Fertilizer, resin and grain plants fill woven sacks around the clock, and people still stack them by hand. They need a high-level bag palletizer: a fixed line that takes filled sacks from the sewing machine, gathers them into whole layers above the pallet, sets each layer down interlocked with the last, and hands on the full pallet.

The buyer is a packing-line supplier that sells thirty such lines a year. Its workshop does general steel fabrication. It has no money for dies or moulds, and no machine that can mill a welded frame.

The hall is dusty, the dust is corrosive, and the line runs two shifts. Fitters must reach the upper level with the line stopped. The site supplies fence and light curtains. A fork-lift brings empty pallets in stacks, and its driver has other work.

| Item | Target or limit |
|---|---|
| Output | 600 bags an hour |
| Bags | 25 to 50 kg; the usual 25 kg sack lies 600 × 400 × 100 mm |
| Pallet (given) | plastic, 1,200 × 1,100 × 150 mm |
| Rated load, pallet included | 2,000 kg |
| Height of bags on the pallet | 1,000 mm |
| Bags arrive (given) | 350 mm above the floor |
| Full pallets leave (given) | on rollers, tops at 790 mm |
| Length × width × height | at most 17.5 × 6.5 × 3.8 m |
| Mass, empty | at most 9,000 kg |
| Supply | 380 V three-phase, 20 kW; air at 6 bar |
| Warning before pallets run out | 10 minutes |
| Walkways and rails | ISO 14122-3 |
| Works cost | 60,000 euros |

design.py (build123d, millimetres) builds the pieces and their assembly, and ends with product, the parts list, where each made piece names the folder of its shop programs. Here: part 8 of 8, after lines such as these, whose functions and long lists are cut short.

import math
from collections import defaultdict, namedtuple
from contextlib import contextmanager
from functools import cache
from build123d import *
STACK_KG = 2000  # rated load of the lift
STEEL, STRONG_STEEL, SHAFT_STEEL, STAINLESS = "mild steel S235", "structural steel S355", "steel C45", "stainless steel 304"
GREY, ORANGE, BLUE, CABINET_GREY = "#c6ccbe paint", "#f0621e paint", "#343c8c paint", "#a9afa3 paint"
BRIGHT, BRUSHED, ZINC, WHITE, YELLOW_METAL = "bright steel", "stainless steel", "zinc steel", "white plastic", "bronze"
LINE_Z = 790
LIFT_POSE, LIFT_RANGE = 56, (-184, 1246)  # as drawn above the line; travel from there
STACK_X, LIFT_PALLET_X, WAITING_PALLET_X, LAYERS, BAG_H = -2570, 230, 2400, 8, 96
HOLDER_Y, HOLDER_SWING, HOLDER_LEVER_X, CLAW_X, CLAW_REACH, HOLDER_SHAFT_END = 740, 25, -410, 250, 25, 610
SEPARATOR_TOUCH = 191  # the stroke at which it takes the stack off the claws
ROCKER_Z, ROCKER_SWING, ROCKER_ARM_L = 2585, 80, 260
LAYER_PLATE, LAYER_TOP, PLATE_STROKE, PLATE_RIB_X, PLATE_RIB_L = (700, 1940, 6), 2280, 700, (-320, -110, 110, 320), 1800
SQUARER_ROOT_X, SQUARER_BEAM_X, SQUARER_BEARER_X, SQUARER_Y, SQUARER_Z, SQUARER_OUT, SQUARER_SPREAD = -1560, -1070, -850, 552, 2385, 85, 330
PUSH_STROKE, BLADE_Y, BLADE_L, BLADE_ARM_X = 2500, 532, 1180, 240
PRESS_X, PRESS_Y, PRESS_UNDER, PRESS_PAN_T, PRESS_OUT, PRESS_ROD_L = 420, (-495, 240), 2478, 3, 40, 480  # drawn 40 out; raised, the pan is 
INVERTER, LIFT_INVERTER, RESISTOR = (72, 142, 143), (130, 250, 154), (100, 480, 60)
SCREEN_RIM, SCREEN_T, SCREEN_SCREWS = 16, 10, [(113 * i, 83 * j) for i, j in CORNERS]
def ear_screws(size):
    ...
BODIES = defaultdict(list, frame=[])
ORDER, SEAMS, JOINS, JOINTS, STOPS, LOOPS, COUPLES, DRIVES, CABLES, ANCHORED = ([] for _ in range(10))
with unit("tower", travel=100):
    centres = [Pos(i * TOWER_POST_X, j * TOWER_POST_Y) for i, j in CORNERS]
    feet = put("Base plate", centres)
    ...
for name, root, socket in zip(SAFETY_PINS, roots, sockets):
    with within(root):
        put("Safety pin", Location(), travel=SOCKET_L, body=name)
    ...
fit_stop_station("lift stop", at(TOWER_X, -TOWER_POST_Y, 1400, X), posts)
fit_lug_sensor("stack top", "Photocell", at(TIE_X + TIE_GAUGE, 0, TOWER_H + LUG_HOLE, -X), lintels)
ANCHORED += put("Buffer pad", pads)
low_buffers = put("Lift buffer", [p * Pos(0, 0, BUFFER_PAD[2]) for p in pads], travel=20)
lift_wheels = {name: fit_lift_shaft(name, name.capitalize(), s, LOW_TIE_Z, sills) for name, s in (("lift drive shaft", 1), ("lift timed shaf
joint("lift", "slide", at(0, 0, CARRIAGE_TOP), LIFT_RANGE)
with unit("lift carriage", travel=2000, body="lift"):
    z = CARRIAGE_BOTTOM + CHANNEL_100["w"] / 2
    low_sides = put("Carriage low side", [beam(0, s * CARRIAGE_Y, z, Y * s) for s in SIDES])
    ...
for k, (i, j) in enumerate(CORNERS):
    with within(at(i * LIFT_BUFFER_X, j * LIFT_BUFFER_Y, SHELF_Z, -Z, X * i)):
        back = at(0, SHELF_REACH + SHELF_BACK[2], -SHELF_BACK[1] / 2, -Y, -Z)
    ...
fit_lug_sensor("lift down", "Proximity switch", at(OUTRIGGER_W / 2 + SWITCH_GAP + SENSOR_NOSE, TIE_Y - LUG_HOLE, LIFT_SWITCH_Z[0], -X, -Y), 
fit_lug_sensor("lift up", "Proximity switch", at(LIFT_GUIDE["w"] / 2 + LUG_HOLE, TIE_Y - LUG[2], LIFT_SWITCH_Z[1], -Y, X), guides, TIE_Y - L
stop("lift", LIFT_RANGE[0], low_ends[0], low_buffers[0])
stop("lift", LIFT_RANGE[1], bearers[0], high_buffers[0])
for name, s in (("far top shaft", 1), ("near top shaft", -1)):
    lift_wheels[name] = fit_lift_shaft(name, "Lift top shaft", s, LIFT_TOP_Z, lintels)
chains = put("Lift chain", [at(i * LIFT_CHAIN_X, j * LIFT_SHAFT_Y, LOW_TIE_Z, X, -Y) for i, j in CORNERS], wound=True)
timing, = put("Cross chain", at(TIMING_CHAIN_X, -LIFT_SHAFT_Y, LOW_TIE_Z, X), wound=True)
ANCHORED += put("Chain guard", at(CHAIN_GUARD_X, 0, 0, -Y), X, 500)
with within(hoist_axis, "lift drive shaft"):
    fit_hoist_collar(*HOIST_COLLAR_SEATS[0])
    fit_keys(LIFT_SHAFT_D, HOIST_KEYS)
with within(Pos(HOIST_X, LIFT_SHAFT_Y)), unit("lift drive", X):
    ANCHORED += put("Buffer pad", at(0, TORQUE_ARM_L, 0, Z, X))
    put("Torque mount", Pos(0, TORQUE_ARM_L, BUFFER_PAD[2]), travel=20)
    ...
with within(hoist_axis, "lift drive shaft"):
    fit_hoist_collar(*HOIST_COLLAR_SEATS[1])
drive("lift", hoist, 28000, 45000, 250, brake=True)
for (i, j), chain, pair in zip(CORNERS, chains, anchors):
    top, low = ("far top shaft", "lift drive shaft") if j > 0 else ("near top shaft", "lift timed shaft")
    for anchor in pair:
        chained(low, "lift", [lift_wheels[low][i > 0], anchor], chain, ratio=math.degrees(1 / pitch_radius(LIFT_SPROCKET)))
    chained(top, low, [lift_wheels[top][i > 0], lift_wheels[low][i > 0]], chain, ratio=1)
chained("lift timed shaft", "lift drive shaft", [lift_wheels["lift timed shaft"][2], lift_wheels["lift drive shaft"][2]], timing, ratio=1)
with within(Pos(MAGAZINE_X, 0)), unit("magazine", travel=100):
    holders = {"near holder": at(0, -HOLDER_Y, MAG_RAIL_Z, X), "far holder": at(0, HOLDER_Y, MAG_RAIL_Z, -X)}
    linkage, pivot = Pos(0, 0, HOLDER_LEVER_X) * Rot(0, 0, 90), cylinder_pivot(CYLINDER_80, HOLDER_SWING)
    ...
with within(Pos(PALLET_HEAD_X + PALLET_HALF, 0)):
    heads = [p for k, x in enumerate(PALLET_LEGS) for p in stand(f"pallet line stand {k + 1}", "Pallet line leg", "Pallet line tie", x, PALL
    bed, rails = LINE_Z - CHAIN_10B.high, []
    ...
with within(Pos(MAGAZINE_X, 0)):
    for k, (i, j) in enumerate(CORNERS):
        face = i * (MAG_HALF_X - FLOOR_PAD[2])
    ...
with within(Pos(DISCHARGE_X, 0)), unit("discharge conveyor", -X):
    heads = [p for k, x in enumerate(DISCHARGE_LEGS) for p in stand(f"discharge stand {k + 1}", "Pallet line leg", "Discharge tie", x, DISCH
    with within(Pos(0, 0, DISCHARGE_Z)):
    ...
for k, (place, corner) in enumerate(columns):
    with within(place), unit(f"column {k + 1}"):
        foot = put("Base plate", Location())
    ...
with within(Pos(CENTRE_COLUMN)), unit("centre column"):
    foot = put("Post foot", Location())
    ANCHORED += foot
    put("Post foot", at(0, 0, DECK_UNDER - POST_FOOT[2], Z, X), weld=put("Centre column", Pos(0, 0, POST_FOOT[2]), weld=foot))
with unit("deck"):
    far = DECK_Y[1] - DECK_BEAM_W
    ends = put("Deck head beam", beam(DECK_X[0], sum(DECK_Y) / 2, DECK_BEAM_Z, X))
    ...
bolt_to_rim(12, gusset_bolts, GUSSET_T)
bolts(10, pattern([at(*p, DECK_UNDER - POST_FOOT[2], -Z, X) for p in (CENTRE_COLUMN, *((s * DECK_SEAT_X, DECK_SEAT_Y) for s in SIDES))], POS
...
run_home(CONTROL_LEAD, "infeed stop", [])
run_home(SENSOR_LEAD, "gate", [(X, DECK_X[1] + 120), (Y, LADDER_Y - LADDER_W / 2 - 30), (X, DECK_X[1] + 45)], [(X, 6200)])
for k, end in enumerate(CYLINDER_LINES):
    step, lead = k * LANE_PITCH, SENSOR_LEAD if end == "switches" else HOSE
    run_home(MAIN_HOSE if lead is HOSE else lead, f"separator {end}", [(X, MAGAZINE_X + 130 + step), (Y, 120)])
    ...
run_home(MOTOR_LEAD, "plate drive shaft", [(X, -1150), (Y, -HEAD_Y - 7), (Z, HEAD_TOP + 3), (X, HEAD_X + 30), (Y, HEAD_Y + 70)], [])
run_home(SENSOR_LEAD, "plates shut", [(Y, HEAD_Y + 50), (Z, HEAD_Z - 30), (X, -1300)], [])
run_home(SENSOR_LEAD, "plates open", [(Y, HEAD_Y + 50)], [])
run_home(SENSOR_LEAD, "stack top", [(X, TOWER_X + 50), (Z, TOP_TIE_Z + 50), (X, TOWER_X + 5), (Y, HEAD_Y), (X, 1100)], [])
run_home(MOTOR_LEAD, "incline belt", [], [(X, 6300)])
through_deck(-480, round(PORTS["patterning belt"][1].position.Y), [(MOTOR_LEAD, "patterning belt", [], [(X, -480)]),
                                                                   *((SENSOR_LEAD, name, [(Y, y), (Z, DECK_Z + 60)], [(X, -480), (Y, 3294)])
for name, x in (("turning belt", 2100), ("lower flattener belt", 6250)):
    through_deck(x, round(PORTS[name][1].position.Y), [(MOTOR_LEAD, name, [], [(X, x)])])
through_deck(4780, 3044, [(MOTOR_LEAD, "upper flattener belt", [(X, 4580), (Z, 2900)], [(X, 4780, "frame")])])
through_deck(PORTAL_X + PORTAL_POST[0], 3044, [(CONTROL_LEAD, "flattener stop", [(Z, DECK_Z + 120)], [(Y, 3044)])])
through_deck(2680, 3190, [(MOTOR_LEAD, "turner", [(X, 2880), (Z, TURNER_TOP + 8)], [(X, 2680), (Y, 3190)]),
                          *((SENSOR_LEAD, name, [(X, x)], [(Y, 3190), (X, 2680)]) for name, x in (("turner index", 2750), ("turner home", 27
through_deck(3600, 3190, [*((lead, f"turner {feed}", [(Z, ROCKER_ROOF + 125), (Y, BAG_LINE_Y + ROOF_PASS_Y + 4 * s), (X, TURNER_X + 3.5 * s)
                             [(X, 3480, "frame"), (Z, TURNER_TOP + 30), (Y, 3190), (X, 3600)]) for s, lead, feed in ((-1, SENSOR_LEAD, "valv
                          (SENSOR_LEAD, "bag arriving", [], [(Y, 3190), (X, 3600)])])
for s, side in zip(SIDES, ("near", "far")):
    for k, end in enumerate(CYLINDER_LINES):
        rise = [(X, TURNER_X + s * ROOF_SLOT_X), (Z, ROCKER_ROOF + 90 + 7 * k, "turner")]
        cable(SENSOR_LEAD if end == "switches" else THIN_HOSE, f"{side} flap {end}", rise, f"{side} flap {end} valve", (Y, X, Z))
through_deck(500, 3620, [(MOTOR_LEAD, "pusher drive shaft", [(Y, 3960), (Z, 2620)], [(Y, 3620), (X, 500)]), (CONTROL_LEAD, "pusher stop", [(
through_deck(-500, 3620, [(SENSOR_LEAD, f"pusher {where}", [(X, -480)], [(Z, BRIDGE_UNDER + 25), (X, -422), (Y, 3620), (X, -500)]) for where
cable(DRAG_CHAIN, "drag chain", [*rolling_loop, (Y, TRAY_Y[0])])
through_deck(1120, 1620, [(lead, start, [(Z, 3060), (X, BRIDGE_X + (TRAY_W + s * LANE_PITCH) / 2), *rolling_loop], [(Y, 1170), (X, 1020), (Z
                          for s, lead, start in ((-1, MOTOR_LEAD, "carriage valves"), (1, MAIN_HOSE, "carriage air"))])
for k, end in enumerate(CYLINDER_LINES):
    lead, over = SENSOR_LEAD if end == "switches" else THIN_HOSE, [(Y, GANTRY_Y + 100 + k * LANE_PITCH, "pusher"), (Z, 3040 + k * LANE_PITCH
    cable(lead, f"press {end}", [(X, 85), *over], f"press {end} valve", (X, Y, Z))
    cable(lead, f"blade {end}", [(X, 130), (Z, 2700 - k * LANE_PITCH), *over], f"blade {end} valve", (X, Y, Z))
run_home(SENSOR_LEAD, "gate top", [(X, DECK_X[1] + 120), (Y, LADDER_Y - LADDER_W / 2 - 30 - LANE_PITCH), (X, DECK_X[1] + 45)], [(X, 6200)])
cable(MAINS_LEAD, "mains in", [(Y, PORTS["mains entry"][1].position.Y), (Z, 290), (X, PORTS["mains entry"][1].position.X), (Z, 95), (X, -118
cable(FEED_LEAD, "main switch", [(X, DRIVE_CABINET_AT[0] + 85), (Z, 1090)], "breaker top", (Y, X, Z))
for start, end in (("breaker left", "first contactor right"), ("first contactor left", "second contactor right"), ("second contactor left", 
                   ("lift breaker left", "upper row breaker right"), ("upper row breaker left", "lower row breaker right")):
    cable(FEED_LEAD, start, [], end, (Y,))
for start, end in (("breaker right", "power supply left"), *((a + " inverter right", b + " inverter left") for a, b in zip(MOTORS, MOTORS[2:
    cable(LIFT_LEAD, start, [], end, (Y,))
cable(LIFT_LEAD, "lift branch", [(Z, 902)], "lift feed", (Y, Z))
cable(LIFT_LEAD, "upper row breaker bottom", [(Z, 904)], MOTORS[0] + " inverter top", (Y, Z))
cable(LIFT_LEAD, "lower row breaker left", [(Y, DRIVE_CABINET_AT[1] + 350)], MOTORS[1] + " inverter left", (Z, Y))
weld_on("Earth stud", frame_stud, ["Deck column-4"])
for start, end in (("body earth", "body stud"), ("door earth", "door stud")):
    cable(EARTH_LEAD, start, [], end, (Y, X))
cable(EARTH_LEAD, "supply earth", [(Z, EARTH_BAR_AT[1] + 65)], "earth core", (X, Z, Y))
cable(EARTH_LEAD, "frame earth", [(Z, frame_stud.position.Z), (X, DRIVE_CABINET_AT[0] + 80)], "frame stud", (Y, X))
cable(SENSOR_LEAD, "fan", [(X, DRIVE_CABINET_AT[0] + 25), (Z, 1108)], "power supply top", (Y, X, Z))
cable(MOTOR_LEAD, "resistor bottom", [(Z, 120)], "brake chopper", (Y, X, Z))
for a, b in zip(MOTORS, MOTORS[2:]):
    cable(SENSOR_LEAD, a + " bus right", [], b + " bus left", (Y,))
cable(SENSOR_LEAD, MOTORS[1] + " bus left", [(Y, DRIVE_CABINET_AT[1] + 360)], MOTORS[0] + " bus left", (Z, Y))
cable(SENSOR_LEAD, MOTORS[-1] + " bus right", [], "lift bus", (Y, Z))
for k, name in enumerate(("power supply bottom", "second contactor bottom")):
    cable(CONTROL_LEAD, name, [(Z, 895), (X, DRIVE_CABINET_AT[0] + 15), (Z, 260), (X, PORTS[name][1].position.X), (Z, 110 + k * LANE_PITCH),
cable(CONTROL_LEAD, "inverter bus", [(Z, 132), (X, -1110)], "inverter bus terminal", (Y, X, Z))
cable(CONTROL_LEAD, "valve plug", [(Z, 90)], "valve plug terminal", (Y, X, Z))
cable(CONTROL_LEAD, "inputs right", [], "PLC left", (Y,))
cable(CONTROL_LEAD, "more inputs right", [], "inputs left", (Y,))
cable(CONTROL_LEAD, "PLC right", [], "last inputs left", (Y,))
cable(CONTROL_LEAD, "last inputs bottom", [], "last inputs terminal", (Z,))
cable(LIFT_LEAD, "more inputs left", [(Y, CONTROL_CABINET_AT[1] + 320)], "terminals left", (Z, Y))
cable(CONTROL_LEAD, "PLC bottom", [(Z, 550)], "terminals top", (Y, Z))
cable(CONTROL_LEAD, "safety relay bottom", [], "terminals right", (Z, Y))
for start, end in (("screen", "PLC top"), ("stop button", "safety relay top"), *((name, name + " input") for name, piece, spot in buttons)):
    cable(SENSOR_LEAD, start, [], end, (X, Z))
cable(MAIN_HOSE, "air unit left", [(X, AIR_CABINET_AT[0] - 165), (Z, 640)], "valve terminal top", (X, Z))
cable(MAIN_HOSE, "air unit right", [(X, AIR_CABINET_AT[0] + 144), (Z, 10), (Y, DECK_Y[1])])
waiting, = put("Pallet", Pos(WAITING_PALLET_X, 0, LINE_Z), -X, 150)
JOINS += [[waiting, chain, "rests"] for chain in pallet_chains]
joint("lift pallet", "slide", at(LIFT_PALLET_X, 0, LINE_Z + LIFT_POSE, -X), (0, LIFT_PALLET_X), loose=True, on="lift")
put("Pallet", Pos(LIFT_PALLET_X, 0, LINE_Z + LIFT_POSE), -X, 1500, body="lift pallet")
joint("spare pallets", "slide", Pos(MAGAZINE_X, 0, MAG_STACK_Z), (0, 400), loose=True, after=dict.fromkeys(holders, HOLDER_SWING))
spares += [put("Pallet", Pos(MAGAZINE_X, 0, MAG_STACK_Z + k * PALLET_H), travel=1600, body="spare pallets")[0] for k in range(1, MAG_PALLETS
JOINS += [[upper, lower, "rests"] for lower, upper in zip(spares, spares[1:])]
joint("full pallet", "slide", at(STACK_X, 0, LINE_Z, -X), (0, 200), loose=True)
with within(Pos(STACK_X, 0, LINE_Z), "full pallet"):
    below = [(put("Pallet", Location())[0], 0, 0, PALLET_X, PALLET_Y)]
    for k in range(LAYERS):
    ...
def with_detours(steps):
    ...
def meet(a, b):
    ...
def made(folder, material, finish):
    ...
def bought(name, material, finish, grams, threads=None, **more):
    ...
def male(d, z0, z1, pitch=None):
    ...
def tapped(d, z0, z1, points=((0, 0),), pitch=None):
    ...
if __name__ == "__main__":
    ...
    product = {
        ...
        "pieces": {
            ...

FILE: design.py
            "Air cabinet door": bought("steel enclosure 400 x 980 x 200 on legs, with door", "steel", CABINET_GREY, 6500),
            "Drive mounting plate": made("drive_mounting_plate", STEEL, ZINC),
            "Control mounting plate": made("control_mounting_plate", STEEL, ZINC),
            "Air mounting plate": made("air_mounting_plate", STEEL, ZINC),
            "DIN rail": bought("DIN rail EN 60715 TH35 x 7.5, 560 long", "steel", ZINC, 190),
            "Main switch": bought("door-mounted main switch, 3 poles, 400 V 63 A, lockable, with fixing clip", "PA", "#8f9497 plastic", 250),
            "Circuit breaker": bought("circuit breaker, 3 poles, 400 V C50, DIN rail clip", "PA", WHITE, 360),
            "Branch breaker": bought("circuit breaker, 3 poles, 400 V C25, DIN rail clip", "PA", WHITE, 350),
            "Contactor": bought("safety contactor, 3 poles, 400 V 50 A, coil 24 V, DIN rail clip", "PA", "#55595c plastic", 850),
            "Power supply": bought("switch-mode power supply 380 V to 24 V 10 A, fused, DIN rail clip", "aluminium", "anodised aluminium", 1000),
            "Inverter": bought("frequency inverter 380 V 1.5 kW 4.2 A, overload trip, brake relay, safe torque off, 24 V encoder input", "PC", "#33373b plastic", 1200),
            "Lift inverter": bought("frequency inverter 380 V 11 kW 25 A, overload trip, brake relay, safe torque off, encoder input", "PC", "#33373b plastic", 3600),
            "Braking resistor": bought("braking resistor 50 ohm, 1.5 kW, 9 kW for 10 s, IP65, with thermal cut-out", "aluminium", "anodised aluminium", 4800, tapped(5, 0, 8, ear_screws(RESISTOR))),
            "Earth bar": bought("earth terminal block, 16 ways, to 16 mm2", "PA", "green plastic", 160),
            "Earth stud": bought("weld-on earth terminal stud M8", STEEL, "steel", 20),
            "PLC": bought("PLC controller 24 V 12 W, 14 inputs, 10 outputs, RS-485, Ethernet, DIN rail clip", "PC", "#4b5560 plastic", 500),
            "IO module": bought("PLC module 24 V, 16 inputs, 16 outputs, DIN rail clip", "PC", "#4b5560 plastic", 310),
            "Safety relay": bought("safety relay 24 V, two channels, DIN rail clip", "PA", "yellow plastic", 190),
            "Terminal strip": bought("terminal strip 24 V, three levels, with 2 A fuse terminals, DIN rail clip", "PA", "#8f9497 plastic", 900),
            "Touch screen": bought("touch screen 10 inch, 24 V 8 W", "PC", "black plastic", 1000, tapped(5, 0, SCREEN_T - 1, SCREEN_SCREWS)),
            "Stop button": bought("emergency stop button 22 mm, 24 V, two break contacts, with fixing clip", "PA", "red plastic", 80),
            "Push button": bought("push button 22 mm, 24 V, with fixing clip", "PA", "green plastic", 50),
            "Air service unit": bought("air filter, regulator and dump valve G1/2, 6 bar, coil 24 V", "aluminium", "anodised aluminium", 1900),
            "Valve terminal": bought("solenoid valve terminal, four 5/2 valves and one 5/3 with closed centre, 24 V 12 W, with silencers", "aluminium", "anodised aluminium", 2600),
            "Grommet": bought("rubber grommet for a 70 hole in 4 mm plate", "rubber", "black rubber", 20),
            "Cable clip": bought("weld-on cable saddle 10", STEEL, "steel", 10),
            "Bolt M5x10": {"bought": "ISO4017 M5x10"},
            "Bolt M6x20": {"bought": "ISO4017 M6x20"},
            "Bolt M6x30": {"bought": "ISO4017 M6x30"},
            "Bolt M8x16": {"bought": "ISO4017 M8x16"},
            "Bolt M8x20": {"bought": "ISO4017 M8x20"},
            "Bolt M8x70": {"bought": "ISO4017 M8x70"},
            "Bolt M8x120": {"bought": "ISO4017 M8x120"},
            "Bolt M10x16": {"bought": "ISO4017 M10x16"},
            "Bolt M10x25": {"bought": "ISO4017 M10x25"},
            "Bolt M10x40": {"bought": "ISO4017 M10x40"},
            "Bolt M12x25": {"bought": "ISO4017 M12x25"},
            "Bolt M20x55": {"bought": "ISO4017 M20x55"},
            "Bolt M20x80": {"bought": "ISO4017 M20x80"},
            "Cap screw M5x10": {"bought": "ISO4762 M5x10"},
            "Cap screw M8x12": {"bought": "ISO4762 M8x12"},
            "Flange bolt M12x40": bought("hex flange bolt M12 x 40, class 8.8, zinc plated, DIN 6921", "steel", ZINC, 54, male(12, 0, -40)),
            "Key 18x70": bought("parallel key DIN6885 A 18 x 11 x 70, steel C45", "steel C45", "steel", 103),
            "Key 18x100": bought("parallel key DIN6885 A 18 x 11 x 100, steel C45", "steel C45", "steel", 149),
            "Key 6x45": bought("parallel key DIN6885 A 6 x 6 x 45, steel C45", "steel C45", "steel", 12),
            "Key 8x28": bought("parallel key DIN6885 A 8 x 7 x 28, steel C45", "steel C45", "steel", 12),
            "Key 8x63": bought("parallel key DIN6885 A 8 x 7 x 63, steel C45", "steel C45", "steel", 26),
            "Lock nut M10": {"bought": "ISO7040 M10"},
            "Lock nut M12": {"bought": "ISO7040 M12"},
            "Lock nut M16": {"bought": "ISO7040 M16"},
            "Nut M10": {"bought": "ISO4032 M10"},
            "Nut M12": {"bought": "ISO4032 M12"},
            "Nut M20": {"bought": "ISO4032 M20"},
            "Set screw M6x5": {"bought": "ISO4026 M6x5"},
            "Set screw M8x12": {"bought": "ISO4026 M8x12"},
            "Set screw M10x10": {"bought": "ISO4026 M10x10"},
            "Thin nut M12": {"bought": "ISO4035 M12"},
            "Thin nut M16": {"bought": "ISO4035 M16x1.5"},
            "Thin nut M20": {"bought": "ISO4035 M20x1.5"},
        },
        "bodies": BODIES,
        "joins": [[a, b, "weld"] for a, hosts in SEAMS for b in hosts if meet(a, b)] + JOINS,  # MIG fillet welds, stitched on sheet
        "joints": JOINTS,
        "stops": STOPS,
        "loops": LOOPS,
        "couples": COUPLES,
        "drives": DRIVES,
        "tools": [{"on": "Carriage bearer-1", "at": [0, 0, LINE_Z + LIFT_POSE], "payload_kg": STACK_KG}],
        "carries": [{"on": lift_rollers[2:8], "newtons": round(9.81 * STACK_KG)}],
        # Supply: 380 V, three phases and earth, 40 A -> main switch -> C50 breaker -> two safety contactors in series -> three C25 breakers, by 10 mm2 cores; from these to the inverters by 4 mm2 leads.
        # Earth: the supply's earth core -> earth bar -> mounting plate, cabinet, door, steelwork, and each motor by the fourth core of its lead.
        # 24 V, 10 A from the power supply behind the breaker feeds PLC, three modules, screen, safety relay, sensors and valves, over the terminal strip.
        # Lift, 7.5 kW, 16 A: the 25 A inverter with its braking resistor, by a 4 x 4 mm2 lead with a pair for the brake; the encoder has its own screened lead.
        # The eleven MOTORS, 0.55 to 1.5 kW, 3.6 A at most: a 4.2 A inverter each, by 4 x 1.5 mm2 leads, with pairs for a brake or encoder where there is one; the inverter's relay lifts the brake, and the pusher's inverter reads its encoder.
        # The SIGNALS end on the terminal strip: sensors, 30 mA at most, by 0.34 mm2 leads behind 2 A fuses; valves, contactor coils and the 24 V feed by 1.5 mm2 cores; a screened RS-485 pair runs through all twelve inverters.
        # Air, 6 bar: service unit -> valve terminal -> AIR_LINES, a valve to a cylinder; the 5/3 valve halts the separator; the pusher's carriage and the turner's head carry two valves each.
        # The gate's two switches and six stop buttons lie in series on the two channels of the safety relay, which opens both contactors, lets the brakes fall in and dumps the air until it is reset; check valves hold the cylinders.
        "cables": CABLES,
        "order": list(with_detours(ORDER)),
        "show": [
            {"move": {"lift pallet": LIFT_PALLET_X, "lift rollers": 240, "full pallet": 200, "discharge rollers": 382, "pallet drive shaft": -180, "press": -PRESS_OUT}, "seconds": 0.7},
            {"move": {"lift": 1200, "pusher": PUSH_STROKE, "left squarer": -SQUARER_OUT, "right squarer": -SQUARER_OUT, "near flap": ROCKER_SWING, "far flap": ROCKER_SWING,
                      "incline belt": 720, "lower flattener belt": 720, "upper flattener belt": 720, "separator": SEPARATOR_TOUCH}, "seconds": 1.5},
            {"move": {"turner": 90, "blade": -ROCKER_SWING, "near holder": HOLDER_SWING, "far holder": HOLDER_SWING}, "seconds": 0.5},
            {"move": {"pusher": 0, "near flap": 0, "far flap": 0, "turning belt": -720, "patterning belt": -720, "near holder": 0, "far holder": 0}, "seconds": 1.3},
            {"move": {"left squarer": 0, "right squarer": 0, "turner": 0, "separator": 0}, "seconds": 0.4},
            {"move": {"left plate": PLATE_STROKE, "press": 100}, "seconds": 0.7},
            {"move": {"lift": -LIFT_POSE, "left plate": 0, "press": 0, "blade": 0}, "seconds": 1.2},
        ],
        "spec": {"grams": 8000000, "volts": 380, "watts": 20000},
        "stands": False,
        "mounted": ANCHORED,
    }
